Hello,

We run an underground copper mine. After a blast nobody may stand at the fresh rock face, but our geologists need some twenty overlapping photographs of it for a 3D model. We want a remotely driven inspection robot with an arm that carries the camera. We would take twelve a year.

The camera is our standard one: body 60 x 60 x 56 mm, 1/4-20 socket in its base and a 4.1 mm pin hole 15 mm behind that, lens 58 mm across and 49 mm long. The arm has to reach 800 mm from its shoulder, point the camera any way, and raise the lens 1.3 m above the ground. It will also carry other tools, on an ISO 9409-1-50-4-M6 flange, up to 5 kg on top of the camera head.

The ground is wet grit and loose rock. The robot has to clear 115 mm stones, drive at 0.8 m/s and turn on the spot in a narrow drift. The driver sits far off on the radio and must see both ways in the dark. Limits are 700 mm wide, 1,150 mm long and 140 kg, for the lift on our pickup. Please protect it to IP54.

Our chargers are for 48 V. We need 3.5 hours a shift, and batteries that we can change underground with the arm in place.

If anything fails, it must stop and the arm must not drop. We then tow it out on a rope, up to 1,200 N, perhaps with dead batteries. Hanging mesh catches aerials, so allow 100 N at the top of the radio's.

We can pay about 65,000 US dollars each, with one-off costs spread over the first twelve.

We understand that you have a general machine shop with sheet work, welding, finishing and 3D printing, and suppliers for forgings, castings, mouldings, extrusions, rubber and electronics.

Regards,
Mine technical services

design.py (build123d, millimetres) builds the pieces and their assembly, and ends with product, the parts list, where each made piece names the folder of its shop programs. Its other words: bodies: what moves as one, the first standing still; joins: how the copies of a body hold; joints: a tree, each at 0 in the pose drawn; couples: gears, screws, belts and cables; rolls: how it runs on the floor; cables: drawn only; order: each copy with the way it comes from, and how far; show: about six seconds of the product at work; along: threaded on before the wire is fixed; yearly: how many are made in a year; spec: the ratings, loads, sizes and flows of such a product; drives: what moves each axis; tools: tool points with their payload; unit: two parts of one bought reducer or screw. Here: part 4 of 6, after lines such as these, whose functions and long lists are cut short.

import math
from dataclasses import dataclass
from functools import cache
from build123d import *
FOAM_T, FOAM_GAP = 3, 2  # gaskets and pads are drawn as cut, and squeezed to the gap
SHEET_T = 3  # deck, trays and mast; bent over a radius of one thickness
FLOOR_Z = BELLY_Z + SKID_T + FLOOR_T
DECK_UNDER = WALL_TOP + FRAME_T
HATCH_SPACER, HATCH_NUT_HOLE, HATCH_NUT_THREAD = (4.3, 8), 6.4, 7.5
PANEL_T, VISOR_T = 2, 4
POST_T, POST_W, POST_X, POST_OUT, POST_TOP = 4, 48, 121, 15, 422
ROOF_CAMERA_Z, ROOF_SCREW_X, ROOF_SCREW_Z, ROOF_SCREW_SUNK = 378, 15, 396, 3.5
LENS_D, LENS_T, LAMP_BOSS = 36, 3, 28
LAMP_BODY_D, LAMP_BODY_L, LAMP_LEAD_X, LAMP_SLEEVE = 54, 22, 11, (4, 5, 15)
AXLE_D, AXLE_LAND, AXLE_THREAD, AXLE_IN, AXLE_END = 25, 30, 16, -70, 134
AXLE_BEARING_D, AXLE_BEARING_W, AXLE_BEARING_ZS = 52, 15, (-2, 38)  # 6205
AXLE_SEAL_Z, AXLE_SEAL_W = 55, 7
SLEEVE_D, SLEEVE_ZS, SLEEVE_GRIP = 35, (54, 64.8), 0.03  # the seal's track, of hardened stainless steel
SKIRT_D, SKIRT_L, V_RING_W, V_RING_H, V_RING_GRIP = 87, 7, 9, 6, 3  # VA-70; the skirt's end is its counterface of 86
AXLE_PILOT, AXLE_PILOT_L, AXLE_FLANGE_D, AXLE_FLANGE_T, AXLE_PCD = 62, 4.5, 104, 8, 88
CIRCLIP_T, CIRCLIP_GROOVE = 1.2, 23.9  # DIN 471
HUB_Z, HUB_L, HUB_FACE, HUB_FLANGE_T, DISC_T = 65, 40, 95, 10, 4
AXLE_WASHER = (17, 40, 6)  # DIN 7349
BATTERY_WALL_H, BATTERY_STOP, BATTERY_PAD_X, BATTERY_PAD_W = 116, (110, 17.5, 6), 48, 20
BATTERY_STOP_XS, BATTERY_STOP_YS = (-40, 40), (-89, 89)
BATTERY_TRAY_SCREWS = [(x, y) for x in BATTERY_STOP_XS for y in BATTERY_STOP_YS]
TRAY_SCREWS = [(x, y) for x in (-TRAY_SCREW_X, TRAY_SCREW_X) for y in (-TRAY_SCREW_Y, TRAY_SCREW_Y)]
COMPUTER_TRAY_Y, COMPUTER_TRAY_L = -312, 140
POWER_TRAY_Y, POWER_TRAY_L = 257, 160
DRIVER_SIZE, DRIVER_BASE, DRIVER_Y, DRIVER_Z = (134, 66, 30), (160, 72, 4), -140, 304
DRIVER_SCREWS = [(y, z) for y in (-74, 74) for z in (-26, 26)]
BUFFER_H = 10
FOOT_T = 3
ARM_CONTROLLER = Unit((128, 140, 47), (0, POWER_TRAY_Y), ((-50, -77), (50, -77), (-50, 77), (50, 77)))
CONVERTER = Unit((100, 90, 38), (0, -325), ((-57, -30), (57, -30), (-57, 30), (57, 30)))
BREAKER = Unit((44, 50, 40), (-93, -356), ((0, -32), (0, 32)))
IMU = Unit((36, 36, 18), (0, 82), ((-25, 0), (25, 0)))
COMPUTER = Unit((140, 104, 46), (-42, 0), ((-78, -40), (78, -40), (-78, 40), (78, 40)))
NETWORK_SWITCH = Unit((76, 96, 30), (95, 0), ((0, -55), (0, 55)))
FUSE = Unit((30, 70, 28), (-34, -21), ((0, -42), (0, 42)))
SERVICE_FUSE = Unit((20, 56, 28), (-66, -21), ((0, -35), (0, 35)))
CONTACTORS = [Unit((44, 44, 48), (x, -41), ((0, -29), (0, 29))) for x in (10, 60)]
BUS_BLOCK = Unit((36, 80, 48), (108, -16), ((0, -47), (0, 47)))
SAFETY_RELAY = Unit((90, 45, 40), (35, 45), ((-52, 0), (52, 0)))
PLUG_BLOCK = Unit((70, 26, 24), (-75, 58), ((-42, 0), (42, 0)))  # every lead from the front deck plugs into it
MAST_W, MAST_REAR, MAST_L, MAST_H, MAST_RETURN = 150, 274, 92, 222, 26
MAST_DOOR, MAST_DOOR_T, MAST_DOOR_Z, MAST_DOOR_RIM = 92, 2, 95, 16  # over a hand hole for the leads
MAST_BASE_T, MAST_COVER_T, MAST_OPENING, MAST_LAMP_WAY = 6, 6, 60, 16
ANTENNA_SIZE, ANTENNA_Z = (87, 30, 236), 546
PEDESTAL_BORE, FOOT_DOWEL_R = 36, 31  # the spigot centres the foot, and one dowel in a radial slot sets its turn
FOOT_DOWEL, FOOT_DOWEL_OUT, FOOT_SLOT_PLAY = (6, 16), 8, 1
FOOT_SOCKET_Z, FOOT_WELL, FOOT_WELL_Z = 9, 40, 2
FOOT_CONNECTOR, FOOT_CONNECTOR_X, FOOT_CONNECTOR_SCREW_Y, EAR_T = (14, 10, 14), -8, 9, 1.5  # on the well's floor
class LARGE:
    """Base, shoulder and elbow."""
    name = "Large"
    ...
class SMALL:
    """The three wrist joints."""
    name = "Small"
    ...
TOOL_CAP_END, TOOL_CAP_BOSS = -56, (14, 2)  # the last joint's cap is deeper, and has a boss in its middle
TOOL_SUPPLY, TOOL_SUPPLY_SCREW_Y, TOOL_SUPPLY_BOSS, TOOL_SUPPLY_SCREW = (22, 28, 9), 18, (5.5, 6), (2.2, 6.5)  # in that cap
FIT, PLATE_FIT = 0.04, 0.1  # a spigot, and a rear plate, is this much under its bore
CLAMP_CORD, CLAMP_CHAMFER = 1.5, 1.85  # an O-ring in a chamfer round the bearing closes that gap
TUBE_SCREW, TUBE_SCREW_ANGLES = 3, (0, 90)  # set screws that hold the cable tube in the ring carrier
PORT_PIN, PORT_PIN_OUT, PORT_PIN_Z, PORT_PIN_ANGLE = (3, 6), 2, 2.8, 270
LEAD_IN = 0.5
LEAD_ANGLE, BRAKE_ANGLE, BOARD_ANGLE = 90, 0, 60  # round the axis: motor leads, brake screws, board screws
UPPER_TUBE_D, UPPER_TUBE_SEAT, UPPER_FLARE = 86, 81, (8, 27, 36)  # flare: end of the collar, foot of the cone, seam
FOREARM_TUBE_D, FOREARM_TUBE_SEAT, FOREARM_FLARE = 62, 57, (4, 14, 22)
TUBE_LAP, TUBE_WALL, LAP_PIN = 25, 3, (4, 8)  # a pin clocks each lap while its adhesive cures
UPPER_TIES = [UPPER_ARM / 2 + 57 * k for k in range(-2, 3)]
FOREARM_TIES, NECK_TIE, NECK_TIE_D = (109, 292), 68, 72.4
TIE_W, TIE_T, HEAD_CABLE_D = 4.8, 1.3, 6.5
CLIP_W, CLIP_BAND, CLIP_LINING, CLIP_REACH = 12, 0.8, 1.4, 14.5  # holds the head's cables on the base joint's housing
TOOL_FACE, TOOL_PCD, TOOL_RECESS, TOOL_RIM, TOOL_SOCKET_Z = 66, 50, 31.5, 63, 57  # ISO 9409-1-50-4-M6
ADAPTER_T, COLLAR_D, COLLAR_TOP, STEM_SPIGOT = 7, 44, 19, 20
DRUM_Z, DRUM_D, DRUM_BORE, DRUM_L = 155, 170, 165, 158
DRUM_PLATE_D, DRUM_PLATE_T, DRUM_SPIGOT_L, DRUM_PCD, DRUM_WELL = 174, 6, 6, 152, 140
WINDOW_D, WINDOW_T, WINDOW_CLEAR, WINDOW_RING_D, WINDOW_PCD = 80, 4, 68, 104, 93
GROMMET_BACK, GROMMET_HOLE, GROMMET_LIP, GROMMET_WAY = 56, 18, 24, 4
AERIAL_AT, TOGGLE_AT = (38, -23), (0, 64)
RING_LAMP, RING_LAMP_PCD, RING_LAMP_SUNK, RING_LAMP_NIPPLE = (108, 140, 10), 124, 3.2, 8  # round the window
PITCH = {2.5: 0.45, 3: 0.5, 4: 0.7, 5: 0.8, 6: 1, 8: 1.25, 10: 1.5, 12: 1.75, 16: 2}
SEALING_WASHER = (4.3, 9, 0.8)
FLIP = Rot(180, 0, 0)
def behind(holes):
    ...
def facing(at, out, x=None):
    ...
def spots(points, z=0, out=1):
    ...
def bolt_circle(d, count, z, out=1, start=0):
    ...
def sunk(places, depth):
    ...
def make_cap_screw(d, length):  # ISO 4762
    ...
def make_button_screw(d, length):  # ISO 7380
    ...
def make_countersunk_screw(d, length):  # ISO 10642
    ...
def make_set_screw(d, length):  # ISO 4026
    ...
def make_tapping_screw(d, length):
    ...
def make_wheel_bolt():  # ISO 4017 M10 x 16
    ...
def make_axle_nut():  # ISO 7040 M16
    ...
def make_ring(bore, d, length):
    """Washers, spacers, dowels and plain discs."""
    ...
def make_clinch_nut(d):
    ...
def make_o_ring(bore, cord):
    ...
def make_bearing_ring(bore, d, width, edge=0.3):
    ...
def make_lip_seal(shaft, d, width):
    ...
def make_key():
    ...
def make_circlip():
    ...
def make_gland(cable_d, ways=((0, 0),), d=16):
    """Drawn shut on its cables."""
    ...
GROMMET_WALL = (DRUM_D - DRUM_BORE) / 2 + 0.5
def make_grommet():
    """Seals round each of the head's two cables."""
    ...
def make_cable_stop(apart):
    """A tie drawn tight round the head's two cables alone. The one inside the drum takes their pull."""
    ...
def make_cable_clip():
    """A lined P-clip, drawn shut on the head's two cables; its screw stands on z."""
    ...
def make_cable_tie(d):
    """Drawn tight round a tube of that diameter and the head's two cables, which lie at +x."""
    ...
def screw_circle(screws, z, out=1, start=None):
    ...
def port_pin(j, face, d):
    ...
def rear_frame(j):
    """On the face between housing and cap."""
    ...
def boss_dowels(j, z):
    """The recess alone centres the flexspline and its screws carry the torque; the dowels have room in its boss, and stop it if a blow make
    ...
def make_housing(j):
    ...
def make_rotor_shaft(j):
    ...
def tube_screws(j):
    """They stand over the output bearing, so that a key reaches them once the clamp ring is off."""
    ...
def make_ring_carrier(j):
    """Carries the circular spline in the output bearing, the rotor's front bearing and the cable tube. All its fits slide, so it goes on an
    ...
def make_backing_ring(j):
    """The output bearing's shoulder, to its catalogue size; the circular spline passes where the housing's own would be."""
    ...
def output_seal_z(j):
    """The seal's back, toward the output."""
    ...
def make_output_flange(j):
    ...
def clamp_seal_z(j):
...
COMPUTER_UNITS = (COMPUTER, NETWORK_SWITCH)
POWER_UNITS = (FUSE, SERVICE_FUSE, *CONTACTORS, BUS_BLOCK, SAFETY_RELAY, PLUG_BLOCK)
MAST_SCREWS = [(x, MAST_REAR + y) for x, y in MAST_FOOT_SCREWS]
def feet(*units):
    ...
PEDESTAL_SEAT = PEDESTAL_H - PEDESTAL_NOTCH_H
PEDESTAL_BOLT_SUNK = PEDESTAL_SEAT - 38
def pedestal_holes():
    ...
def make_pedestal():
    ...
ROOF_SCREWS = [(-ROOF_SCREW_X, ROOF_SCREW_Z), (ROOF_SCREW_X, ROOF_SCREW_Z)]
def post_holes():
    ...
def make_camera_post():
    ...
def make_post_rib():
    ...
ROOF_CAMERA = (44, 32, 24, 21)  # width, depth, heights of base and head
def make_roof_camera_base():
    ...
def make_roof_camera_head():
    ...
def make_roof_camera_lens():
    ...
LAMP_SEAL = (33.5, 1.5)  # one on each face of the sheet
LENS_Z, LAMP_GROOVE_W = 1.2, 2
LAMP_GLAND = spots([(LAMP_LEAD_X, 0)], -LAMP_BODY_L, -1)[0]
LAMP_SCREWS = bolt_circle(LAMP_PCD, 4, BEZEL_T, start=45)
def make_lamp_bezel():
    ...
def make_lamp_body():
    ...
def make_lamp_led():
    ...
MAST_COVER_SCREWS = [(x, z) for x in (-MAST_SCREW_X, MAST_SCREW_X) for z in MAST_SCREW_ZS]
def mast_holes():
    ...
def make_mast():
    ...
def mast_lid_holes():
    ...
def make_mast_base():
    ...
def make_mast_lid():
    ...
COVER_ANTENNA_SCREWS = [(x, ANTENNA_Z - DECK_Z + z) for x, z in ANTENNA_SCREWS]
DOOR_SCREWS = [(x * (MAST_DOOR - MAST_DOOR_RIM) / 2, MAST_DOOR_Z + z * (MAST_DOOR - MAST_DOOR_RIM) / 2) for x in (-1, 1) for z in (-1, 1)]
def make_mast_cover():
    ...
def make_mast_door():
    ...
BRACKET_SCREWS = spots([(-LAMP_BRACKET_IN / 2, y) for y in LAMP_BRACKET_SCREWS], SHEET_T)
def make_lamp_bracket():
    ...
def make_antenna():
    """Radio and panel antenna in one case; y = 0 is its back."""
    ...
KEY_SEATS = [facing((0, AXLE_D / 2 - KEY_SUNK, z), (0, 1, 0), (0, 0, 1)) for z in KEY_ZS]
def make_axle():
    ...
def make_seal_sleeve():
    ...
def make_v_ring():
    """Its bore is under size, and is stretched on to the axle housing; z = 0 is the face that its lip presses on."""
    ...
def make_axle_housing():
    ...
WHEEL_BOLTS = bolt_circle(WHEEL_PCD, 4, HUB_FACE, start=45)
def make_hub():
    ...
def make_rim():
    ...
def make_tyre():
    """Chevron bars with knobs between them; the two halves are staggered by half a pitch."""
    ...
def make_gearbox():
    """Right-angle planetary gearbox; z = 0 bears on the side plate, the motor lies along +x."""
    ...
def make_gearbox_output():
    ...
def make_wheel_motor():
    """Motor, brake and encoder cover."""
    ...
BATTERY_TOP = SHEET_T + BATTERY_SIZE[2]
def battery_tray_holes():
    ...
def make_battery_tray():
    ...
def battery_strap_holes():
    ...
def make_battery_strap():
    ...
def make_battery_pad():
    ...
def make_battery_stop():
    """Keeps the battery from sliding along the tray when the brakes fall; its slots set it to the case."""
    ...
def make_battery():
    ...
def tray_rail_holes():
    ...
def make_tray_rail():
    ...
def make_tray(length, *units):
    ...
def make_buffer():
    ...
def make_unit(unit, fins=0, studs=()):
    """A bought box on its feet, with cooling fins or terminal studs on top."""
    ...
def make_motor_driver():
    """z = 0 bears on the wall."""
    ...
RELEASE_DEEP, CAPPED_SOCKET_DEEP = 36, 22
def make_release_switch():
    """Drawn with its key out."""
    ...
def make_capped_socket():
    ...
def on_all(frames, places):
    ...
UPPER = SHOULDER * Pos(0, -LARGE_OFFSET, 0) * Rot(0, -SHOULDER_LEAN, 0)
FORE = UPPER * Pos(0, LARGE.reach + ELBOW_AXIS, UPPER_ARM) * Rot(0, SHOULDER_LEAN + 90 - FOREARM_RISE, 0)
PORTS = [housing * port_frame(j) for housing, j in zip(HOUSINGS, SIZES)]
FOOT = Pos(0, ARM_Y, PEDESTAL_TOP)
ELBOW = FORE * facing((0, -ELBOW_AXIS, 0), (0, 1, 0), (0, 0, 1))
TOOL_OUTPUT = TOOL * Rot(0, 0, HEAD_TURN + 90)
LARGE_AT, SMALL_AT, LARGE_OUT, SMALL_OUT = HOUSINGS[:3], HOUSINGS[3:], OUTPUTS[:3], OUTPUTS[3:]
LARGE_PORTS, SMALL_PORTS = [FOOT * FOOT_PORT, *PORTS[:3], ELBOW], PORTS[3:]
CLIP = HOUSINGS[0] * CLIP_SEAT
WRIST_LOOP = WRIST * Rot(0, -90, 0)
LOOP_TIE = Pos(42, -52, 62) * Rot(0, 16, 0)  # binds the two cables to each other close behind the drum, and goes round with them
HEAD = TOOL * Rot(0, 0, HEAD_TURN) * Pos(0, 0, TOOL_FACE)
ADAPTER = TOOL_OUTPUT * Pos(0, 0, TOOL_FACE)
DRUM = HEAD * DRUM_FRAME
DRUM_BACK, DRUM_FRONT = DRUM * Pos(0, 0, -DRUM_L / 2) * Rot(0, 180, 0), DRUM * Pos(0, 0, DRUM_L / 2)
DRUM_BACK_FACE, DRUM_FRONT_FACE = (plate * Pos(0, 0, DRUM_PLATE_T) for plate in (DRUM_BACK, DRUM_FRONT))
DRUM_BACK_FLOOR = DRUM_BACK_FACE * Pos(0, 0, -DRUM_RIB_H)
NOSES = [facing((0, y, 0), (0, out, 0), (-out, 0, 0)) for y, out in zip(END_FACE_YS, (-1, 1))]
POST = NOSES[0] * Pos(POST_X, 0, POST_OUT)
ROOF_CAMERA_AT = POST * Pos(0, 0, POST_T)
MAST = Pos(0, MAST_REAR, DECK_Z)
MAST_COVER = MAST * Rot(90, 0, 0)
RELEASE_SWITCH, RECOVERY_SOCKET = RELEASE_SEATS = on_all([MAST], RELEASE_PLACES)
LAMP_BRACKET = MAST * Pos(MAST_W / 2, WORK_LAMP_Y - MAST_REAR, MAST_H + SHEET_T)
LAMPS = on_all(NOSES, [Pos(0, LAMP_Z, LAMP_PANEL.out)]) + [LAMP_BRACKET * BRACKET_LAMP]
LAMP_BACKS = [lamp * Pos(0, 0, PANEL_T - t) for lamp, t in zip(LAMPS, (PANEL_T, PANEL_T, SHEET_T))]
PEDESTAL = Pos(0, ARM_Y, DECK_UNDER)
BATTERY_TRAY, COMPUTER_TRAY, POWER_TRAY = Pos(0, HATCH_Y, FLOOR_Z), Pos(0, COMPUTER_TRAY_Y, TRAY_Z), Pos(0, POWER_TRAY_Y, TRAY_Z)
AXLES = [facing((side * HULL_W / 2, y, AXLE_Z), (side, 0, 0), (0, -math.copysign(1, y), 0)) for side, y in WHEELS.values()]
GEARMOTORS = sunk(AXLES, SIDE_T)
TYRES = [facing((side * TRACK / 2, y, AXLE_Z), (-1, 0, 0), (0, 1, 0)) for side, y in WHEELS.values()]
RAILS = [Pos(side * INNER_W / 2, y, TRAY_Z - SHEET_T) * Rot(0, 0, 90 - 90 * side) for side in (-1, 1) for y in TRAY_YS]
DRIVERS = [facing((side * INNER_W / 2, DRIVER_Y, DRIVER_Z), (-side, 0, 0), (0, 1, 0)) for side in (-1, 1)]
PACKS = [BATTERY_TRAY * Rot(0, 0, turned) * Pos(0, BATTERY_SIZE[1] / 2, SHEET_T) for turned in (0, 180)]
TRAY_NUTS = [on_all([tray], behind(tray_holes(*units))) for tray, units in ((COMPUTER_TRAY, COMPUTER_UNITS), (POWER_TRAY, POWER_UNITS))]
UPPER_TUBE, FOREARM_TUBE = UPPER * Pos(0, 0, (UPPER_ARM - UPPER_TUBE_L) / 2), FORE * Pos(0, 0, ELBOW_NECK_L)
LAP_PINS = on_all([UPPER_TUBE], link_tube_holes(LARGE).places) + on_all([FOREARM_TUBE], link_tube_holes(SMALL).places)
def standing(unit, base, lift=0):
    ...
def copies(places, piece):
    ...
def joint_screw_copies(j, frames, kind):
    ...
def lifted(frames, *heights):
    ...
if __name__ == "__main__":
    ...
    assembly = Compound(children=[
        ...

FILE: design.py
        POST * make_camera_post(),  # Camera post-1
        NOSES[0] * Pos(POST_X, 0, 0) * Rot(0, -90, 0) * make_post_rib(),  # Post rib-1
        ROOF_CAMERA_AT * make_roof_camera_base(),  # Roof camera-1
        ROOF_CAMERA_AT * make_roof_camera_head(),  # Roof camera head-1
        ROOF_CAMERA_AT * make_roof_camera_lens(),  # Roof camera lens-1
        *copies(on_all([ROOF_CAMERA_AT], spots(ROOF_SCREWS, ROOF_CAMERA[1] - ROOF_SCREW_SUNK)), make_cap_screw(4, 35)),  # Roof camera screw
        *copies(on_all([POST], behind(post_holes())), make_clinch_nut(4)),  # Post nut
        *copies(LAMP_BACKS, make_lamp_body()),  # Lamp body
        *copies(LAMP_BACKS, make_lamp_led()),  # Lamp LED
        *copies(on_all(LAMP_BACKS, [LAMP_GLAND]), make_gland(4, d=8)),  # Lamp gland
        *copies(on_all(LAMP_BACKS, [Pos(LAMP_LEAD_X, 0, -1) * FLIP]), make_ring(*LAMP_SLEEVE)),  # Lamp lead sleeve
        *copies(lifted(LAMP_BACKS, -PANEL_T - LENS_Z / 2), make_o_ring(*LAMP_SEAL)),  # Lamp body seal
        *copies(lifted(LAMPS, LENS_Z / 2), make_o_ring(*LAMP_SEAL)),  # Lens seal
        *copies(lifted(LAMPS, LENS_Z), make_ring(0, LENS_D, LENS_T)),  # Lamp lens
        *copies(LAMPS, make_lamp_bezel()),  # Lamp bezel
        *copies(on_all(LAMPS, sunk(LAMP_SCREWS, 3.2)), make_cap_screw(3, 12)),  # Lamp screw

        MAST * make_mast_base(),  # Mast base-1
        MAST * make_mast(),  # Mast-1
        MAST * Pos(0, 0, MAST_H) * make_mast_lid(),  # Mast lid-1
        *copies(on_all([MAST], behind(mast_holes()[0]) + on_all([Pos(0, 0, MAST_H)], behind(mast_lid_holes()))), make_clinch_nut(4)),  # Mast nut
        RELEASE_SWITCH * make_release_switch(),  # Release switch-1
        RECOVERY_SOCKET * make_capped_socket(),  # Recovery socket-1
        MAST_COVER * make_mast_cover(),  # Mast cover-1
        MAST_COVER * Pos(0, 0, MAST_COVER_T) * make_mast_door(),  # Mast door-1
        *copies(on_all([MAST_COVER], spots(DOOR_SCREWS, MAST_COVER_T + MAST_DOOR_T)), make_button_screw(4, 8)),  # Door screw
        *copies(spots(MAST_SCREWS, DECK_UNDER, -1), make_ring(*SEALING_WASHER)),  # Sealing washer
        *copies(spots(MAST_SCREWS, DECK_UNDER - SEALING_WASHER[2], -1), make_cap_screw(4, 10)),  # Mast screw
        *copies(on_all([MAST_COVER], spots(MAST_COVER_SCREWS, MAST_COVER_T)), make_button_screw(4, 12)),  # Cover screw
        *copies(on_all([LAMP_BRACKET], BRACKET_SCREWS), make_button_screw(4, 8)),  # Bracket screw
        Pos(0, MAST_REAR - MAST_COVER_T, ANTENNA_Z) * make_antenna(),  # Antenna-1
        *copies(on_all([MAST_COVER], spots(COVER_ANTENNA_SCREWS, 0, -1)), make_cap_screw(4, 14)),  # Antenna screw
        LAMP_BRACKET * make_lamp_bracket(),  # Lamp bracket-1

        *copies(GEARMOTORS, make_gearbox()),  # Wheel gearbox
        *copies(GEARMOTORS, make_gearbox_output()),  # Gearbox output
        *copies(GEARMOTORS, make_wheel_motor()),  # Wheel motor
        *copies(AXLES, make_axle_housing()),  # Axle housing
        *copies(on_all(AXLES, AXLE_SCREWS), make_button_screw(6, 25)),  # Axle housing screw
        *copies(lifted(AXLES, *AXLE_BEARING_ZS), make_bearing_ring(34.2, AXLE_BEARING_D, AXLE_BEARING_W)),  # Axle bearing outer
        *copies(lifted(AXLES, *AXLE_BEARING_ZS), make_bearing_ring(AXLE_D, 33.6, AXLE_BEARING_W)),  # Axle bearing inner
        *copies(on_all(AXLES, [Pos(0, 0, AXLE_SEAL_Z + AXLE_SEAL_W) * FLIP]), make_lip_seal(SLEEVE_D, AXLE_BEARING_D, AXLE_SEAL_W)),  # Axle seal
        *copies(AXLES, make_seal_sleeve()),  # Seal sleeve
        *copies(lifted(AXLES, HUB_Z - SKIRT_L), make_v_ring()),  # Hub seal
        *copies(AXLES, make_axle()),  # Axle
        *copies(lifted(AXLES, AXLE_BEARING_ZS[0] - CIRCLIP_T), make_circlip()),  # Axle circlip
        *copies(on_all(AXLES, KEY_SEATS), make_key()),  # Axle key
        *copies(AXLES, make_hub()),  # Hub
        *copies(lifted(AXLES, HUB_Z + HUB_L), make_ring(*AXLE_WASHER)),  # Axle washer
        *copies(lifted(AXLES, HUB_Z + HUB_L + AXLE_WASHER[2]), make_axle_nut()),  # Axle nut
        *copies(AXLES, make_rim()),  # Rim
        *copies(TYRES, make_tyre()),  # Tyre
        *copies(on_all(AXLES, sunk(WHEEL_BOLTS, -DISC_T)), make_wheel_bolt()),  # Wheel bolt

        BATTERY_TRAY * make_battery_tray(),  # Battery tray-1
        *copies(PACKS, make_battery()),  # Battery
        BATTERY_TRAY * make_battery_strap(),  # Battery strap-1
        *copies([BATTERY_TRAY * Pos(side * BATTERY_PAD_X, 0, BATTERY_TOP + FOAM_GAP - FOAM_T) for side in (-1, 1)], make_battery_pad()),  # Battery pad
        *copies([BATTERY_TRAY * Pos(0, y, SHEET_T) for y in BATTERY_STOP_YS], make_battery_stop()),  # Battery stop
        *copies(on_all([BATTERY_TRAY], spots(BATTERY_TRAY_SCREWS, SHEET_T + BATTERY_STOP[2])), make_cap_screw(5, 14)),  # Battery tray screw
        *copies(on_all([BATTERY_TRAY], battery_strap_holes().places), make_cap_screw(5, 10)),  # Strap screw
        *copies(on_all([BATTERY_TRAY], behind(battery_tray_holes()[0])), make_clinch_nut(5)),  # Strap nut
        COMPUTER_TRAY * make_tray(COMPUTER_TRAY_L, *COMPUTER_UNITS),  # Computer tray-1
        POWER_TRAY * make_tray(POWER_TRAY_L, *POWER_UNITS),  # Power tray-1
        *copies(TRAY_NUTS[0] + TRAY_NUTS[1], make_clinch_nut(4)),  # Tray nut
        *copies(on_all([COMPUTER_TRAY, POWER_TRAY], spots(TRAY_SCREWS, SHEET_T)), make_cap_screw(4, 10)),  # Tray screw
        *copies(RAILS, make_tray_rail()),  # Tray rail
        *copies(on_all(RAILS, behind(tray_rail_holes()[0])), make_clinch_nut(4)),  # Rail nut
        *copies(on_all(RAILS, tray_rail_holes()[1].places), make_cap_screw(4, 10)),  # Rail screw
        *copies(DRIVERS, make_motor_driver()),  # Motor driver
        *copies(on_all(DRIVERS, spots(DRIVER_SCREWS, DRIVER_BASE[2])), make_cap_screw(4, 12)),  # Driver screw
        standing(ARM_CONTROLLER, Pos(0, 0, FLOOR_Z)) * make_unit(ARM_CONTROLLER, fins=12),  # Arm controller-1
        standing(CONVERTER, Pos(0, 0, FLOOR_Z)) * make_unit(CONVERTER, fins=9),  # Converter-1
        standing(BREAKER, Pos(0, 0, FLOOR_Z)) * make_unit(BREAKER),  # Circuit breaker-1
        standing(IMU, Pos(0, 0, FLOOR_Z)) * make_unit(IMU),  # Inertial sensor-1
        *copies(on_all([COMPUTER_TRAY], spots(feet(COMPUTER), SHEET_T)), make_buffer()),  # Computer buffer
        standing(COMPUTER, COMPUTER_TRAY, SHEET_T + BUFFER_H) * make_unit(COMPUTER, fins=14),  # Computer-1
        standing(NETWORK_SWITCH, COMPUTER_TRAY, SHEET_T) * make_unit(NETWORK_SWITCH),  # Network switch-1
        standing(FUSE, POWER_TRAY, SHEET_T) * make_unit(FUSE, studs=((0, -22), (0, 22))),  # Main fuse-1
        standing(SERVICE_FUSE, POWER_TRAY, SHEET_T) * make_unit(SERVICE_FUSE, studs=((0, -22), (0, 22))),  # Service fuse-1
        *copies([standing(unit, POWER_TRAY, SHEET_T) for unit in CONTACTORS], make_unit(CONTACTORS[0], studs=((-12, 0), (12, 0)))),  # Contactor
        standing(BUS_BLOCK, POWER_TRAY, SHEET_T) * make_unit(BUS_BLOCK, studs=((0, -25), (0, 25))),  # Bus block-1
        standing(SAFETY_RELAY, POWER_TRAY, SHEET_T) * make_unit(SAFETY_RELAY),  # Safety relay-1
        standing(PLUG_BLOCK, POWER_TRAY, SHEET_T) * make_unit(PLUG_BLOCK),  # Plug block-1
        *copies(spots(feet(*FLOOR_UNITS), FLOOR_Z + FOOT_T), make_cap_screw(4, 8)),  # Floor unit screw
        *copies(on_all([COMPUTER_TRAY], spots(feet(COMPUTER), SHEET_T + BUFFER_H + FOOT_T) + spots(feet(NETWORK_SWITCH), SHEET_T + FOOT_T)), make_cap_screw(4, 8)),  # Computer screw
        *copies(on_all([POWER_TRAY], spots(feet(*POWER_UNITS), SHEET_T + FOOT_T)), make_cap_screw(4, 8)),  # Power unit screw

        PEDESTAL * make_pedestal(),  # Pedestal-1
        *copies(on_all([PEDESTAL], sunk(pedestal_holes()["bolts"].places, PEDESTAL_BOLT_SUNK)), make_cap_screw(6, 60)),  # Pedestal bolt
        PEDESTAL * Pos(FOOT_DOWEL_R, 0, PEDESTAL_SEAT + FOOT_DOWEL_OUT - FOOT_DOWEL[1]) * make_ring(0, *FOOT_DOWEL),  # Foot dowel-1
        FOOT * make_foot(),  # Foot-1
        *copies(on_all([FOOT], sunk(foot_holes()["bolts"].places, FOOT_BOLT_SUNK)), make_cap_screw(6, 25)),  # Foot bolt
        FOOT * FOOT_PLUG * make_base_socket(),  # Base socket-1
        FOOT * FOOT_PLUG * make_base_plug(),  # Base plug-1
        FOOT * Pos(FOOT_CONNECTOR_X, 0, FOOT_WELL_Z) * make_foot_connector(),  # Foot connector-1
        *copies(on_all([FOOT], lifted(FOOT_CONNECTOR_SCREWS, EAR_T)), make_cap_screw(3, 6)),  # Foot connector screw

        *copies(LARGE_AT, make_housing(LARGE)),  # Large housing
        *copies(lifted(LARGE_AT, LARGE.web_rear), make_lip_seal(LARGE.shaft_d, LARGE.seal_d, LARGE.seal_w)),  # Large shaft seal
        *copies(LARGE_AT, make_stator(LARGE)),  # Large stator
        *copies(LARGE_AT, make_windings(LARGE)),  # Large windings
        *copies(LARGE_AT, make_rotor(LARGE)),  # Large rotor
        *copies(LARGE_AT, make_rotor_shaft(LARGE)),  # Large rotor shaft
        *copies(lifted(LARGE_AT, LARGE.rear_ball_z, LARGE.front_ball_z), make_bearing_ring(LARGE.journal_d, LARGE.ball_ring, LARGE.ball_w)),  # Large bearing inner
        *copies(lifted(LARGE_AT, LARGE.rear_ball_z, LARGE.front_ball_z), make_bearing_ring(LARGE.ball_ring + 0.5, LARGE.ball_d, LARGE.ball_w)),  # Large bearing outer
        *copies(LARGE_AT, make_wave_spring(LARGE)),  # Large wave spring
        *copies(LARGE_AT, make_rear_plate(LARGE)),  # Large rear plate
        *joint_screw_copies(LARGE, LARGE_AT, "plate"),  # Large plate screw
        *copies(LARGE_AT, make_flexspline(LARGE)),  # Large flexspline
        *copies(lifted(LARGE_AT, LARGE.boss_z[1]), make_boss_ring(LARGE)),  # Large boss ring
        *joint_screw_copies(LARGE, LARGE_AT, "boss"),  # Large boss screw
        *copies(on_all(LARGE_AT, boss_dowels(LARGE, LARGE.boss_z[1] - LARGE.boss_dowels[1])), make_ring(0, *LARGE.boss_dowels[:2])),  # Large boss dowel
        *copies(LARGE_AT, make_wave_generator(LARGE)),  # Large wave generator
        *copies(LARGE_OUT, make_circular_spline(LARGE)),  # Large circular spline
        *joint_screw_copies(LARGE, LARGE_OUT, "spline"),  # Large spline screw
        *copies(LARGE_OUT, make_ring_carrier(LARGE)),  # Large ring carrier
        *copies(LARGE_OUT, make_roller_inner_ring(LARGE)),  # Large output bearing inner
        *copies(LARGE_AT, make_roller_outer_ring(LARGE)),  # Large output bearing outer
        *copies(LARGE_AT, make_backing_ring(LARGE)),  # Large backing ring
        *copies(lifted(LARGE_AT, clamp_seal_z(LARGE)), make_o_ring(LARGE.roller_d, CLAMP_CORD)),  # Large clamp seal
        *copies(LARGE_AT, make_clamp_ring(LARGE)),  # Large clamp ring
        *joint_screw_copies(LARGE, LARGE_AT, "clamp"),  # Large clamp screw
        *copies(on_all(LARGE_AT, [Pos(0, 0, output_seal_z(LARGE)) * FLIP]), make_lip_seal(LARGE.neck_d, LARGE.output_seal_d, LARGE.output_seal_w)),  # Large output seal
        *joint_screw_copies(LARGE, LARGE_OUT, "flange"),  # Large flange screw
        *copies(LARGE_OUT, make_cable_tube(LARGE)),  # Large cable tube
        *copies(on_all(LARGE_OUT, sunk(tube_screws(LARGE), FIT / 2)), make_set_screw(TUBE_SCREW, LARGE.tube_screw_l)),  # Large tube screw
        *copies(lifted(LARGE_AT, tube_ball_z(LARGE)), make_bearing_ring(LARGE.tube_d, tube_ball_ring(LARGE), LARGE.tube_ball_w, 0.15)),  # Large tube bearing inner
        *copies(lifted(LARGE_AT, tube_ball_z(LARGE)), make_bearing_ring(tube_ball_ring(LARGE) + 0.5, LARGE.tube_ball_d, LARGE.tube_ball_w, 0.15)),  # Large tube bearing outer
        *copies(LARGE_AT, make_brake_hub(LARGE)),  # Large brake hub
        *copies(LARGE_AT, make_brake(LARGE)),  # Large brake
        *copies(LARGE_AT, make_brake_disc(LARGE)),  # Large brake disc
        *joint_screw_copies(LARGE, LARGE_AT, "brake"),  # Large brake screw
        *copies(LARGE_AT, make_lead_sleeve(LARGE)),  # Large lead sleeve
        *copies(LARGE_AT, make_motor_encoder_ring(LARGE)),  # Large motor encoder ring
        *copies(LARGE_OUT, make_output_encoder_ring(LARGE)),  # Large output encoder ring
        *copies(LARGE_AT, make_encoder_reader(LARGE)),  # Large encoder reader
        *copies(on_all(LARGE_AT, screw_circle(LARGE.board_screws, board_z(LARGE), 1, BOARD_ANGLE)), make_ring(LARGE.board_screws[0] + 0.2, 2 * LARGE.board_screws[0], LARGE.spacer_l)),  # Large board spacer
        *copies(LARGE_AT, make_cable_guide(LARGE)),  # Large cable guide
        *copies(on_all(LARGE_AT, [board_frame(LARGE)]), make_drive_board(LARGE)),  # Large drive board
        *joint_screw_copies(LARGE, LARGE_AT, "board"),  # Large board screw
        *copies(on_all(LARGE_AT, [rear_frame(LARGE) * Pos(0, 0, -cap_seal_deep(LARGE) / 2)]), make_o_ring(*LARGE.cap_seal)),  # Large cap seal
        *joint_screw_copies(LARGE, LARGE_AT, "cap"),  # Large cap screw
        *joint_screw_copies(LARGE, LARGE_PORTS, "port"),  # Large port screw
        *copies(lifted(LARGE_PORTS, LARGE.port_seal_z), make_o_ring(*LARGE.port_seal)),  # Large port seal
        *copies(sunk(on_all(LARGE_PORTS, [port_pin(LARGE, 0, LARGE.socket_d)]), PORT_PIN[1] - PORT_PIN_OUT), make_ring(0, *PORT_PIN)),  # Large port pin
        *copies(LARGE_PORTS, make_cover_ring(LARGE)),  # Large cover ring
        *copies(sunk(LARGE_PORTS, LARGE.guard_sheet), make_guard_ring(LARGE)),  # Large guard ring
        *copies(LARGE_AT, make_cap(LARGE, LARGE.cap_end)),  # Large cap
        *copies(LARGE_OUT, make_output_flange(LARGE)),  # Large output flange

        *copies(SMALL_AT, make_housing(SMALL)),  # Small housing
        *copies(lifted(SMALL_AT, SMALL.web_rear), make_lip_seal(SMALL.shaft_d, SMALL.seal_d, SMALL.seal_w)),  # Small shaft seal
        *copies(SMALL_AT, make_stator(SMALL)),  # Small stator
        *copies(SMALL_AT, make_windings(SMALL)),  # Small windings
        *copies(SMALL_AT, make_rotor(SMALL)),  # Small rotor
        *copies(SMALL_AT, make_rotor_shaft(SMALL)),  # Small rotor shaft

        *copies(lifted(SMALL_AT, SMALL.rear_ball_z, SMALL.front_ball_z), make_bearing_ring(SMALL.journal_d, SMALL.ball_ring, SMALL.ball_w)),  # Small bearing inner
        *copies(lifted(SMALL_AT, SMALL.rear_ball_z, SMALL.front_ball_z), make_bearing_ring(SMALL.ball_ring + 0.5, SMALL.ball_d, SMALL.ball_w)),  # Small bearing outer
        *copies(SMALL_AT, make_wave_spring(SMALL)),  # Small wave spring
        *copies(SMALL_AT, make_rear_plate(SMALL)),  # Small rear plate
        *joint_screw_copies(SMALL, SMALL_AT, "plate"),  # Small plate screw
        *copies(SMALL_AT, make_flexspline(SMALL)),  # Small flexspline
        *copies(lifted(SMALL_AT, SMALL.boss_z[1]), make_boss_ring(SMALL)),  # Small boss ring
        *joint_screw_copies(SMALL, SMALL_AT, "boss"),  # Small boss screw
        *copies(on_all(SMALL_AT, boss_dowels(SMALL, SMALL.boss_z[1] - SMALL.boss_dowels[1])), make_ring(0, *SMALL.boss_dowels[:2])),  # Small boss dowel
        *copies(SMALL_AT, make_wave_generator(SMALL)),  # Small wave generator
        *copies(SMALL_OUT, make_circular_spline(SMALL)),  # Small circular spline
        *joint_screw_copies(SMALL, SMALL_OUT, "spline"),  # Small spline screw
        *copies(SMALL_OUT, make_ring_carrier(SMALL)),  # Small ring carrier
        *copies(SMALL_OUT, make_roller_inner_ring(SMALL)),  # Small output bearing inner
        *copies(SMALL_AT, make_roller_outer_ring(SMALL)),  # Small output bearing outer
        *copies(SMALL_AT, make_backing_ring(SMALL)),  # Small backing ring
        *copies(lifted(SMALL_AT, clamp_seal_z(SMALL)), make_o_ring(SMALL.roller_d, CLAMP_CORD)),  # Small clamp seal
        *copies(SMALL_AT, make_clamp_ring(SMALL)),  # Small clamp ring
        *joint_screw_copies(SMALL, SMALL_AT, "clamp"),  # Small clamp screw
        *copies(on_all(SMALL_AT, [Pos(0, 0, output_seal_z(SMALL)) * FLIP]), make_lip_seal(SMALL.neck_d, SMALL.output_seal_d, SMALL.output_seal_w)),  # Small output seal
        *joint_screw_copies(SMALL, SMALL_OUT, "flange"),  # Small flange screw
        *copies(SMALL_OUT, make_cable_tube(SMALL)),  # Small cable tube
        *copies(on_all(SMALL_OUT, sunk(tube_screws(SMALL), FIT / 2)), make_set_screw(TUBE_SCREW, SMALL.tube_screw_l)),  # Small tube screw
        *copies(lifted(SMALL_AT, tube_ball_z(SMALL)), make_bearing_ring(SMALL.tube_d, tube_ball_ring(SMALL), SMALL.tube_ball_w, 0.15)),  # Small tube bearing inner
        *copies(lifted(SMALL_AT, tube_ball_z(SMALL)), make_bearing_ring(tube_ball_ring(SMALL) + 0.5, SMALL.tube_ball_d, SMALL.tube_ball_w, 0.15)),  # Small tube bearing outer
        *copies(SMALL_AT, make_brake_hub(SMALL)),  # Small brake hub
        *copies(SMALL_AT, make_brake(SMALL)),  # Small brake
        *copies(SMALL_AT, make_brake_disc(SMALL)),  # Small brake disc
        *joint_screw_copies(SMALL, SMALL_AT, "brake"),  # Small brake screw
        *copies(SMALL_AT, make_lead_sleeve(SMALL)),  # Small lead sleeve
        *copies(SMALL_AT, make_motor_encoder_ring(SMALL)),  # Small motor encoder ring
        *copies(SMALL_OUT, make_output_encoder_ring(SMALL)),  # Small output encoder ring
        *copies(SMALL_AT, make_encoder_reader(SMALL)),  # Small encoder reader
        *copies(on_all(SMALL_AT, screw_circle(SMALL.board_screws, board_z(SMALL), 1, BOARD_ANGLE)), make_ring(SMALL.board_screws[0] + 0.2, 2 * SMALL.board_screws[0], SMALL.spacer_l)),  # Small board spacer
        *copies(SMALL_AT, make_cable_guide(SMALL)),  # Small cable guide
        *copies(on_all(SMALL_AT, [board_frame(SMALL)]), make_drive_board(SMALL)),  # Small drive board
        *joint_screw_copies(SMALL, SMALL_AT, "board"),  # Small board screw
        *copies(on_all(SMALL_AT, [rear_frame(SMALL) * Pos(0, 0, -cap_seal_deep(SMALL) / 2)]), make_o_ring(*SMALL.cap_seal)),  # Small cap seal
        *joint_screw_copies(SMALL, SMALL_AT, "cap"),  # Small cap screw
        *joint_screw_copies(SMALL, SMALL_PORTS, "port"),  # Small port screw
        *copies(lifted(SMALL_PORTS, SMALL.port_seal_z), make_o_ring(*SMALL.port_seal)),  # Small port seal
        *copies(sunk(on_all(SMALL_PORTS, [port_pin(SMALL, 0, SMALL.socket_d)]), PORT_PIN[1] - PORT_PIN_OUT), make_ring(0, *PORT_PIN)),  # Small port pin
        *copies(SMALL_PORTS, make_cover_ring(SMALL)),  # Small cover ring
        *copies(sunk(SMALL_PORTS, SMALL.guard_sheet), make_guard_ring(SMALL)),  # Small guard ring
        *copies(SMALL_AT[:2], make_cap(SMALL, SMALL.cap_end)),  # Small cap
        SMALL_AT[2] * make_cap(SMALL, TOOL_CAP_END),  # Tool joint cap-1
        *copies(SMALL_OUT[:2], make_output_flange(SMALL)),  # Small output flange
        TOOL_OUTPUT * make_tool_flange(),  # Tool flange-1
        TOOL_OUTPUT * TOOL_SOCKET * make_tool_socket(),  # Tool socket-1
        TOOL_OUTPUT * TOOL_SOCKET * Pos(0, 0, TOOL_SOCKET_H) * make_tool_socket_cap(),  # Tool socket cap-1
        SMALL_AT[2] * TOOL_CAP_FLOOR * Pos(0, 0, LEAD_IN) * make_tool_supply(),  # Tool supply-1
        *copies(on_all(SMALL_AT[2:], lifted(TOOL_SUPPLY_SEATS, EAR_T)), make_tapping_screw(*TOOL_SUPPLY_SCREW)),  # Tool supply screw

        *copies(PORTS[1:3], make_tube_end(LARGE)),  # Upper arm end
        UPPER_TUBE * make_link_tube(LARGE),  # Upper arm tube-1
        ELBOW * make_elbow(),  # Elbow-1
        FOREARM_TUBE * make_link_tube(SMALL),  # Forearm tube-1
        PORTS[3] * make_tube_end(SMALL),  # Forearm end-1
        *copies(sunk(LAP_PINS, LAP_PIN[1] + 0.1), make_ring(0, *LAP_PIN)),  # Lap pin
        *copies(lifted([UPPER * Rot(0, 0, 180)], *UPPER_TIES), make_cable_tie(UPPER_TUBE_D)),  # Upper arm tie
        *copies(lifted([FORE * Rot(0, 0, 180)], *FOREARM_TIES), make_cable_tie(FOREARM_TUBE_D)),  # Forearm tie
        FORE * Rot(0, 0, 180) * Pos(0, 0, NECK_TIE) * make_cable_tie(NECK_TIE_D),  # Elbow tie-1
        CLIP * make_cable_clip(),  # Cable clip-1
        CLIP * Pos(0, 0, 2 * CLIP_BAND) * make_button_screw(5, 10),  # Clip screw-1

        ADAPTER * make_head_adapter(),  # Head adapter-1
        ADAPTER * Pos(0, 0, ADAPTER_SEAL_Z) * make_o_ring(*ADAPTER_SEAL),  # Adapter seal-1
        ADAPTER * Pos(TOOL_PCD / 2, 0, -7) * make_ring(0, 6, 14),  # Tool dowel-1
        *copies(on_all([ADAPTER], bolt_circle(TOOL_PCD, 4, ADAPTER_T - ADAPTER_SUNK, start=45)), make_button_screw(6, 12)),  # Tool screw
        ADAPTER * make_stem(),  # Stem-1
        *copies(on_all([ADAPTER], sunk(head_adapter_holes()["cross"].places, CROSS_SCREW_SUNK)), make_countersunk_screw(4, 20)),  # Cross screw
        *copies(on_all([HEAD], STEM_SCREWS), make_cap_screw(5, 30)),  # Saddle screw
        DRUM * make_saddle(),  # Saddle-1
        DRUM * make_drum(),  # Drum-1
        DRUM * make_cradle(),  # Cradle-1
        DRUM * make_survey_camera(),  # Survey camera-1
        DRUM * make_survey_lens(),  # Survey lens-1
        DRUM * facing((0, CAMERA_SEAT - CAMERA_SCREW_GRIP, CAMERA_SCREW_Z), (0, -1, 0)) * make_cap_screw(6.35, 19),  # Tripod screw-1
        DRUM * facing((0, CAMERA_SEAT - 6, CAMERA_PIN_Z), (0, 1, 0)) * make_ring(0, 4, 10),  # Camera pin-1
        DRUM * make_head_controller(),  # Head controller-1
        *copies(on_all([DRUM], HEAD_CONTROLLER_SCREWS), make_cap_screw(3, 25)),  # Head controller screw
        DRUM * GROMMET_PLACE * FLIP * make_grommet(),  # Drum grommet-1
        DRUM * GROMMET_PLACE * FLIP * Pos(0, 0, GROMMET_WALL + 3) * make_cable_stop(2 * GROMMET_WAY),  # Cable stop tie-1
        WRIST_LOOP * LOOP_TIE * make_cable_stop(HEAD_CABLE_D),  # Loop tie-1
        DRUM_BACK * make_drum_back(),  # Drum back-1
        DRUM_FRONT * make_drum_front(),  # Drum front-1
        *copies(lifted([DRUM_BACK, DRUM_FRONT], DRUM_SEAL_Z), make_o_ring(*DRUM_SEAL)),  # Drum seal
        *copies(on_all([DRUM], bolt_circle(DRUM_PCD, 6, DRUM_SPIGOT_L - DRUM_L / 2)), make_tie_rod()),  # Tie rod
        *copies(on_all([DRUM_BACK, DRUM_FRONT], DRUM_PLATE_SCREWS), make_countersunk_screw(4, 20)),  # Drum screw
        *copies(lifted([DRUM_FRONT_FACE], *[z - WINDOW_GASKET_T / 2 for z in (WINDOW_GASKET_GAP / 2, WINDOW_RECESS - WINDOW_GASKET_GAP / 2)]), make_window_gasket()),  # Window gasket
        DRUM_FRONT_FACE * Pos(0, 0, WINDOW_GASKET_GAP) * make_ring(0, WINDOW_D, WINDOW_T),  # Window-1
        DRUM_FRONT_FACE * make_window_ring(),  # Window ring-1
        *copies(on_all([DRUM_FRONT_FACE], sunk(window_ring_holes().places, 3.2)), make_cap_screw(3, 10)),  # Window screw
        DRUM_FRONT_FACE * make_ring_lamp(),  # Ring lamp-1
        *copies(on_all([DRUM_FRONT_FACE], ring_lamp_screws(RING_LAMP[2] - RING_LAMP_SUNK)), make_cap_screw(3, 12)),  # Ring lamp screw
        DRUM_BACK_FACE * make_head_vent(),  # Head vent-1
        DRUM_BACK_FLOOR * Pos(*AERIAL_AT) * make_head_aerial(),  # Head aerial-1
        DRUM_BACK_FLOOR * Pos(*TOGGLE_AT) * make_head_switch(),  # Head switch-1
    ])


# ================================================================ product
AL, AL_STRONG, AL_SHEET, AL_CAST = "aluminium 6061-T6", "aluminium 7075-T6", "aluminium 5052-H32", "aluminium A356"
STEEL, ALLOY_STEEL, STAINLESS, HARD_STAINLESS = "steel C45", "alloy steel 42CrMo4", "stainless steel 304", "stainless steel 420"
FOAM = "foam"  # closed-cell EPDM, self-adhesive
BRIGHT, RED, PALE, SILVER, BLACK = "aluminium", "#7a1428 paint", "#d9d4d6 paint", "#c4c4c8 paint", "black plastic"


def xyz(vector):
    return [round(v, 4) + 0 for v in vector]


def at(frame, *point):
    return xyz((frame * Pos(*point)).position) if point else xyz(frame.position)


def way(frame, sign=1):
    return xyz(Plane(frame).z_dir * sign)


def made(name, material, finish, **more):
    return {name: {"folder": name.lower().replace(" ", "_"), "material": material, "finish": finish, **more}}


def bought(name, sold_as, finish, material, grams, **more):
    return {name: {"bought": sold_as, "finish": finish, "material": material, "grams": grams, **more}}


def standard(sold_as, *names):
    return {name: {"bought": sold_as} for name in names}


def female(d, places, depth, pitch=None):
    return [{"male": False, "d": d, "pitch": pitch or PITCH[d], "from": at(place), "to": at(place, 0, 0, -depth)} for place in places]


def male(d, pitch, length):
    return [{"male": True, "d": d, "pitch": pitch, "from": [0, 0, 0], "to": [0, 0, -length]}]


def panel_nut(name, d, pitch, height, grams):
    return bought(name, f"thin panel nut M{d} x {pitch}", "nickel", "brass C360", grams, threads=female(d, [Pos(0, 0, height)], height, pitch))


def gland(name, takes):
    return bought(name, f"cable gland M16 x 1.5, {takes}, IP68", BLACK, "PA6", 6, threads=male(16, 1.5, 8))


def sealing_screw(name, head, d, length):
    """Its O-ring under the head is not drawn"""
    thread = male(d, PITCH[d], length)[0] | {"from": [0, 0, -0.62 * d * (head == "countersunk")]}
    return bought(name, f"{head} sealing screw M{d} x {length}, O-ring under the head", "stainless steel", STAINLESS, round(0.006 * d * d * (length + 2 * d), 1), threads=[thread])


SCREW_SETS = ("boss", "spline", "flange", "clamp", "port", "plate", "brake", "board", "cap")


def joint_pieces(j):
    n, large = j.name + " ", j is LARGE
    motor = "frameless servo motor " + ("85 x 18, 48 V 600 W, 1.9 Nm at 15 A" if large else "50 x 8, 48 V 130 W, 0.25 Nm at 2.7 A")
    gear = "strain wave gear set, high-torque cup, large bore, tapped ring, size " + ("25" if large else "14") + ", ratio 100"
    roller = f"crossed roller bearing {j.roller_bore} x {j.roller_d} x {j.roller_z[1] - j.roller_z[0]}"
    brake = f"spring-applied brake {j.brake_d}, 24 V " + ("9 W, 2 Nm" if large else "5 W, 0.4 Nm")
    tube_bearing = f"ball bearing {'6701' if large else 'MR106'}, {j.tube_d} x {j.tube_ball_d} x {j.tube_ball_w}, shielded"
    encoder = f"dual magnetic ring encoder {j.brake_d}, absolute, 3.3 V"
    grams = dict(zip(("stator", "windings", "rotor", "circular spline", "flexspline", "wave generator", "outer", "inner", "brake", "disc"),
                     (227, 205, 166, 210, 92, 126, 173, 127, 330, 26) if large else (32, 30, 25, 45, 18, 27, 70, 45, 68, 5)))
    pieces = {**made(n + "housing", AL_CAST, RED), **made(n + "rotor shaft", ALLOY_STEEL, "steel"), **made(n + "rear plate", STEEL, "steel"),
              **made(n + "ring carrier", AL_STRONG, BRIGHT), **made(n + "output flange", AL_STRONG, BRIGHT), **made(n + "clamp ring", AL, BRIGHT),
              **made(n + "cable tube", STAINLESS, "stainless steel"), **made(n + "drive board", "FR4", "green"), **made(n + "cap", "PA12", PALE),
              **made(n + "cover ring", "PA12", SILVER if large else RED, flexible=True), **made(n + "guard ring", "rubber NBR", "black rubber"),
              **made(n + "brake hub", STEEL, "blackened steel"), **made(n + "backing ring", STEEL, "blackened steel"), **made(n + "cable guide", "PA12", "white plastic"),
              **made(n + "boss ring", STAINLESS, "stainless steel"),
              **bought(n + "tube bearing inner", tube_bearing, "steel", "bearing steel 100Cr6", 1.3 if large else 0.3),
              **bought(n + "tube bearing outer", tube_bearing, "steel", "bearing steel 100Cr6", 1.8 if large else 0.5),
              **bought(n + "output seal", f"rotary shaft seal {j.neck_d} x {j.output_seal_d} x {j.output_seal_w}, NBR", "black rubber", "rubber NBR", 8 if large else 3),
              **bought(n + "stator", motor, "steel", "electrical steel M270-35A", grams["stator"]), **bought(n + "windings", motor, "copper", "copper", grams["windings"]),
              **bought(n + "rotor", motor, "nickel", STEEL, grams["rotor"]),
              **bought(n + "output bearing outer", roller, "steel", "bearing steel 100Cr6", grams["outer"]), **bought(n + "output bearing inner", roller, "steel", "bearing steel 100Cr6", grams["inner"]),
              **bought(n + "brake", brake, "blackened steel", STEEL, grams["brake"], threads=female(j.board_screws[0], screw_circle(j.board_screws, j.brake_end, -1, BOARD_ANGLE), 5)),
              **bought(n + "brake disc", brake, "#6b5a48 plastic", STEEL, grams["disc"]),
              **bought(n + "motor encoder ring", encoder, "dark grey paint", "stainless steel 430", 35 if large else 7),
              **bought(n + "output encoder ring", encoder, "dark grey paint", "stainless steel 430", 16 if large else 2),
              **bought(n + "encoder reader", encoder, "green plastic", "FR4", 16 if large else 4),
              **bought(n + "shaft seal", f"rotary shaft seal {j.shaft_d} x {j.seal_d} x {j.seal_w}, NBR", "black rubber", "rubber NBR", 1.5 if large else 0.6),
              **bought(n + "wave spring", f"wave spring washer for a {j.ball_d} mm bearing bore", "blackened steel", "spring steel", 0.4, flexible=True),
              **bought(n + "board spacer", f"spacer sleeve M{j.board_screws[0]} x {j.spacer_l}", "brass", "brass C360", 0.5 if large else 0.2),
              **bought(n + "lead sleeve", "silicone sleeve {} x {}, cut to length".format(*j.sleeve), "white rubber", "silicone", 0.5 if large else 0.2),
              **standard("ISO2338 {}x{}".format(*j.boss_dowels), n + "boss dowel"), **standard("ORING {}x{}".format(*j.port_seal), n + "port seal"),
              **standard("BEARING " + ("6803" if large else "6800"), n + "bearing inner", n + "bearing outer"),
              **standard("ISO2338 {}x{}".format(*PORT_PIN), n + "port pin"), **standard(f"ORING {j.roller_d}x{CLAMP_CORD}", n + "clamp seal"), **standard("ORING {}x{}".format(*j.cap_seal), n + "cap seal")}
    for part in ("circular spline", "flexspline", "wave generator"):
        pieces |= bought(n + part, gear, "steel", ALLOY_STEEL, grams[part])
    pieces[n + "circular spline"]["threads"] = female(j.spline_screws[0], screw_circle(j.spline_screws, j.spline_z[1]), j.spline_z[1] - j.spline_z[0])
    pieces |= standard(f"ISO4026 M{TUBE_SCREW}x{j.tube_screw_l}", n + "tube screw")
    for kind in SCREW_SETS:
        pieces |= standard("{} M{}x{}".format("ISO10642" if kind == "port" else "ISO4762", *getattr(j, kind + "_screws")), f"{n}{kind} screw")
    return pieces | sealing_screw(n + "cap screw", "socket cap", *j.cap_screws[:2])


GEARMOTOR = "right-angle planetary gear motor, brushless, 48 V 400 W, 43 rpm, 75 N m, with spring brake 24 V 11 W and encoder"
WHEEL = "pneumatic wheel 16 x 5.5-8, mud tread, steel rim 4 on 100"
STOP_BUTTON = "emergency stop button, 16 mm, 2 NC contacts, IP67"
ROOF_UNIT = "wide-angle network camera with microphone, 24 V 4 W, IP67"
SURVEY_UNIT = "industrial camera 20 MP with 12 mm lens, 24 V 6 W"
PIECES = {
    **made("Floor", AL, BRIGHT), **made("Skid plate", AL, BRIGHT), **made("Side plate", AL, BRIGHT), **made("End wall", AL, BRIGHT), **made("Bulkhead", AL, BRIGHT),
    **made("Top frame", AL, BRIGHT), **made("Rear deck", AL_SHEET, BRIGHT), **made("Front deck", AL_SHEET, BRIGHT), **made("Hatch", AL, BRIGHT), **made("Battery stop", AL, BRIGHT),
    **{name: piece for foam in ("Rear gasket", "Front gasket", "Hatch gasket", "Battery pad") for name, piece in made(foam, FOAM, "black rubber").items()},
    **made("Sensor panel", AL_SHEET, BRIGHT), **made("Visor", AL_SHEET, BRIGHT), **made("Camera guard", AL_SHEET, BRIGHT), **made("Lamp panel", AL_SHEET, BRIGHT),
    **made("Chin plate", AL_SHEET, BRIGHT), **made("Camera post", AL_SHEET, BRIGHT), **made("Post rib", AL_SHEET, BRIGHT), **made("Lamp body", AL, BRIGHT), **made("Lamp bezel", AL, BRIGHT),
    **made("Mast base", AL_SHEET, BRIGHT), **made("Mast", AL_SHEET, BRIGHT), **made("Mast lid", AL_SHEET, BRIGHT), **made("Mast cover", AL_SHEET, BRIGHT),
    **made("Mast door", AL_SHEET, BRIGHT), **made("Lamp bracket", AL_SHEET, BRIGHT),
    **made("Axle housing", AL, BRIGHT), **made("Axle", ALLOY_STEEL, "blackened steel"), **made("Hub", STEEL, "blackened steel"),
    **made("Seal sleeve", HARD_STAINLESS, "stainless steel"),
    **made("Battery tray", AL_SHEET, BRIGHT), **made("Battery strap", AL_SHEET, BRIGHT), **made("Computer tray", AL_SHEET, BRIGHT), **made("Power tray", AL_SHEET, BRIGHT),
    **made("Tray rail", AL_SHEET, BRIGHT),
    **made("Pedestal", AL, BRIGHT), **made("Foot", AL, BRIGHT), **made("Upper arm end", AL, BRIGHT), **made("Upper arm tube", AL, BRIGHT), **made("Elbow", AL_CAST, SILVER),
    **made("Forearm tube", AL, BRIGHT), **made("Forearm end", AL, BRIGHT), **made("Tool joint cap", "PA12", PALE), **made("Tool flange", AL_STRONG, BRIGHT),
    **made("Head adapter", AL, BRIGHT), **made("Stem", AL, BRIGHT), **made("Saddle", AL, BRIGHT), **made("Drum", AL, "black paint"), **made("Cradle", AL, BRIGHT),
    **made("Drum back", AL, BRIGHT), **made("Drum front", AL, BRIGHT), **made("Tie rod", AL, BRIGHT), **made("Window ring", AL, BRIGHT), **made("Window gasket", "rubber EPDM", "black rubber"),
    **joint_pieces(LARGE), **joint_pieces(SMALL),

    **standard("ISO10642 M4x16", "Floor screw"), **standard("ISO10642 M4x20", "Hatch screw", "Cross screw"), **sealing_screw("Drum screw", "countersunk", 4, 20),
    **standard("ISO7380 M4x8", "Seam screw", "Bracket screw", "Door screw"), **standard("ISO7380 M4x12", "Cover screw"),
    **standard("ISO7380 M4x20", "Frame screw", "Deck screw"), **standard("ISO7380 M5x10", "Skid screw", "Clip screw"), **standard("ISO7380 M5x12", "Nose screw"),
    **standard("ISO7380 M5x20", "Wall screw"), **standard("ISO7380 M6x12", "Tool screw"), **standard("ISO7380 M6x25", "Axle housing screw"),
    **standard("TAPPING {}x{}".format(*TOOL_SUPPLY_SCREW), "Tool supply screw"), **standard("ISO4762 M3x6", "Foot connector screw"),
    **standard("ISO4762 M3x10", "Window screw"), **standard("ISO4762 M3x12", "Lamp screw", "Ring lamp screw"), **standard("ISO4762 M3x16", "Camera screw"),
    **standard("ISO4762 M3x25", "Head controller screw"), **standard("ISO4762 M4x12", "Driver screw"),
    **standard("ISO4762 M4x8", "Floor unit screw", "Computer screw", "Power unit screw"), **standard("ISO4762 M4x10", "Mast screw", "Tray screw", "Rail screw"), **standard("ISO4762 M4x14", "Antenna screw"),
    **standard("ISO4762 M4x35", "Roof camera screw"), **standard("ISO4762 M5x10", "Strap screw"), **standard("ISO4762 M5x14", "Battery tray screw"), **standard("ISO4762 M5x30", "Saddle screw"),
    **standard("ISO4762 M6x60", "Pedestal bolt"), **standard("ISO4762 M6x25", "Foot bolt"), **standard("ISO4017 M10x16", "Wheel bolt"), **standard("ISO7040 M16", "Axle nut"),
    **standard("CLINCH M3", "Panel clinch nut"), **standard("CLINCH M4", "Post nut", "Mast nut", "Tray nut", "Rail nut"), **standard("CLINCH M5", "Strap nut"), **standard("NYLON M4", "Sealing washer"),
    **standard("BEARING 6205", "Axle bearing inner", "Axle bearing outer"),
    **standard("ISO2338 {}x{}".format(*FOOT_DOWEL), "Foot dowel"), **standard("ISO2338 6x14", "Tool dowel"), **standard("ISO2338 4x10", "Camera pin", "Hull dowel"), **standard("ISO2338 {}x{}".format(*LAP_PIN), "Lap pin"),
    **standard("ORING {}x{}".format(*LAMP_SEAL), "Lens seal", "Lamp body seal"), **standard("ORING {}x{}".format(*DRUM_SEAL), "Drum seal"), **standard("ORING {}x{}".format(*ADAPTER_SEAL), "Adapter seal"),
    **panel_nut("Gland nut", 16, 1.5, 2.8, 2.6), **panel_nut("Sonar nut", 16, 1, 2.5, 2.4), **panel_nut("Stop button nut", 16, 1, 4, 3.8), **panel_nut("Panel nut", 22, 1.5, 3, 6.4),
    **bought("Hatch nut", "closed-end self-clinching nut M4", "stainless steel", STAINLESS, 1.6, threads=female(4, [Pos(0, 0, HATCH_NUT_THREAD)], HATCH_NUT_THREAD + 0.9)),
    **bought("Hatch spacer", "spacer 4.3 x 8 x 2", BRIGHT, AL, 0.2),
    **bought("Tripod screw", "socket cap screw 1/4-20 x 3/4", "steel", STEEL, 6, threads=male(6.35, 1.27, 19)),
    **bought("Axle key", "parallel key DIN6885 A 8 x 7 x 32, steel C45", "steel", STEEL, 13),
    **bought("Axle washer", "heavy washer DIN 7349, 17 x 40 x 6", "zinc steel", STEEL, 48),
    **bought("Axle circlip", "shaft circlip DIN 471 25 x 1.2", "blackened steel", "spring steel", 2, flexible=True),
    **bought("Axle seal", "rotary shaft seal 35 x 52 x 7, double lip, NBR", "black rubber", "rubber NBR", 12),
    **bought("Hub seal", "V-ring seal VA-70, NBR", "black rubber", "rubber NBR", 9),
    **bought("Tow eye", "eye bolt DIN580 M10, 230 kg", "blackened steel", STEEL, 70, threads=male(10, 1.5, 17)),
    **gland("Large gland", "cable 4.5 to 10 mm"), **gland("Small gland", "cable 2 to 6 mm"),
    **gland("Twin gland", "two-way insert, cable 3 to 4 mm"), **gland("Mast gland", "three-way insert, cable 3 to 4 mm"),
    **bought("Lamp lead sleeve", "silicone sleeve 4 x 5, cut to length", "white rubber", "silicone", 0.1),
    **bought("Lamp gland", "cable gland M8 x 1.25, cable 2 to 4.5 mm, IP68", "nickel", "brass C360", 7, threads=male(8, 1.25, 6)),
    **bought("Drum grommet", "sealing grommet, hole 18, for two cables of 6.5", "black rubber", "rubber EPDM", 3),
    **{name: piece for tie in ("Upper arm tie", "Forearm tie", "Elbow tie", "Loop tie", "Cable stop tie") for name, piece in bought(tie, "cable tie 4.8 mm, nylon", BLACK, "PA6", 2, flexible=True).items()},
    **bought("Cable clip", "rubber-lined P-clip 13 x 12, DIN 3016, for M5", "black rubber", STAINLESS, 6),
    **bought("Hatch knob", "knurled knob 28, stud M6", BLACK, "PA6", 12, threads=male(6, 1, 8)),
    **bought("Deck vent", "membrane vent plug M6 x 0.75, IP67", "stainless steel", STAINLESS, 3, threads=male(6, 0.75, 6)),
    **bought("Head vent", "membrane vent plug M12 x 1, IP67", BRIGHT, AL, 10, threads=male(12, 1, 6)),
    **bought("Computer buffer", "rubber buffer 12 x 10, stud and nut M4", "black rubber", "rubber NR", 4, threads=male(4, 0.7, 6) + female(4, [Pos(0, 0, BUFFER_H)], 6)),
    **bought("Window", "window glass 80 x 4, toughened", "clear", "glass", 50), **bought("Lamp lens", "window glass 36 x 3, toughened", "clear", "glass", 8),

    **bought("Rim", WHEEL, "black paint", "mild steel S235", 1900), **bought("Tyre", WHEEL, "black rubber", "rubber", 3600),
    **bought("Wheel gearbox", GEARMOTOR, "dark grey paint", "aluminium A380", 2500, threads=female(6, sunk(AXLE_SCREWS, AXLE_FLANGE_T), 12)),
    **bought("Gearbox output", GEARMOTOR, "steel", ALLOY_STEEL, 900), **bought("Wheel motor", GEARMOTOR, "black paint", "aluminium A380", 2000),
    **bought("Battery", "lithium-ion battery 48 V 10 Ah (480 Wh), 50 A, for use in parallel, with fuse, protection board and thermistor", "#1d3f7a plastic", "ABS", 3500),
    **bought("Motor driver", "dual brushless motor driver 48 V, 2 x 20 A, supply limit 26 A, CAN, two-channel safe torque off, brake outputs with their own 24 V feed and a release input", "black paint", AL, 450),
    **bought("Arm controller", "arm controller 48 V 15 A, with brake chopper, two-channel stop input, 24 V release input, Ethernet and fieldbus", "dark grey paint", AL, 1100),
    **bought("Converter", "DC-DC converter 48 V to 24 V, 240 W", BRIGHT, AL, 600), **bought("Inertial sensor", "inertial sensor, 6 axes, CAN, 24 V 1 W", "orange paint", AL, 50),
    **bought("Computer", "fanless computer 24 V 35 W, with lamp outputs and sensor inputs", "black paint", AL, 1000),
    **bought("Network switch", "Ethernet switch, 8 ports, with power over Ethernet, 24 V", "blue paint", AL, 300),
    **bought("Main fuse", "fuse holder with 80 A fuse, 58 V", BLACK, "PA6", 90), **bought("Contactor", "contactor 48 V 100 A, coil 24 V 3 W, with precharge", BLACK, "PA6", 180),
    **bought("Service fuse", "fuse holder with 6 A fuse, 58 V", BLACK, "PA6", 35),
    **bought("Circuit breaker", "electronic circuit breaker 24 V, 6 channels of 1 to 4 A, current-limiting, with remote reset", "grey plastic", "PA6", 110),
    **bought("Bus block", "distribution block, 2 poles, 100 A, with branch fuses", "grey plastic", "PA6", 160),
    **bought("Safety relay", "safety relay 24 V, 2 channels, 8 safety contacts of 6 A and a signal contact, with radio stop input", "yellow plastic", "PA6", 240),
    **bought("Release switch", "key switch 22 mm, 3 positions, springing back from the right, 24 V 6 A, with a contact that is closed only in the middle, IP67", BLACK, "PA6", 55, threads=male(22, 1.5, 12)),
    **bought("Recovery socket", "power socket 24 V 10 A, keyed, with break contact and cap, IP67", BLACK, "PA6", 35, threads=male(22, 1.5, CAPPED_SOCKET_DEEP)),
    **bought("Plug block", "socket block, 7 keyed circular sockets, 24 V 4 A and Ethernet", "grey plastic", "PA6", 70),
    **bought("Stop button", STOP_BUTTON, BLACK, "PA6", 20, threads=male(16, 1, 9.5)), **bought("Stop button head", STOP_BUTTON, "#c0281e plastic", "PA6", 8),
    **bought("Isolator", "battery isolator switch 48 V 100 A, IP67", BLACK, "PA6", 80, threads=male(22, 1.5, 16)),
    **bought("Charge socket", "charge socket 60 V 10 A with cap, IP67", BLACK, "PA6", 35, threads=male(22, 1.5, CAPPED_SOCKET_DEEP)),
    **bought("Driving camera", "network camera 24 V 4 W, panel mount, IP67", BLACK, "PC", 220),
    **bought("Sonar", "ultrasonic range sensor M16, 24 V 0.5 W, IP67", "dark grey plastic", "PBT-GF30", 20, threads=male(16, 1, 30)),
    **bought("Roof camera", ROOF_UNIT, BLACK, "PC", 45), **bought("Roof camera head", ROOF_UNIT, BRIGHT, AL, 50), **bought("Roof camera lens", ROOF_UNIT, BLACK, "PC", 25),
    **bought("Lamp LED", "LED module 24 V 9 W, 1200 lm, with its current source", "#f2d23a plastic", AL, 2),
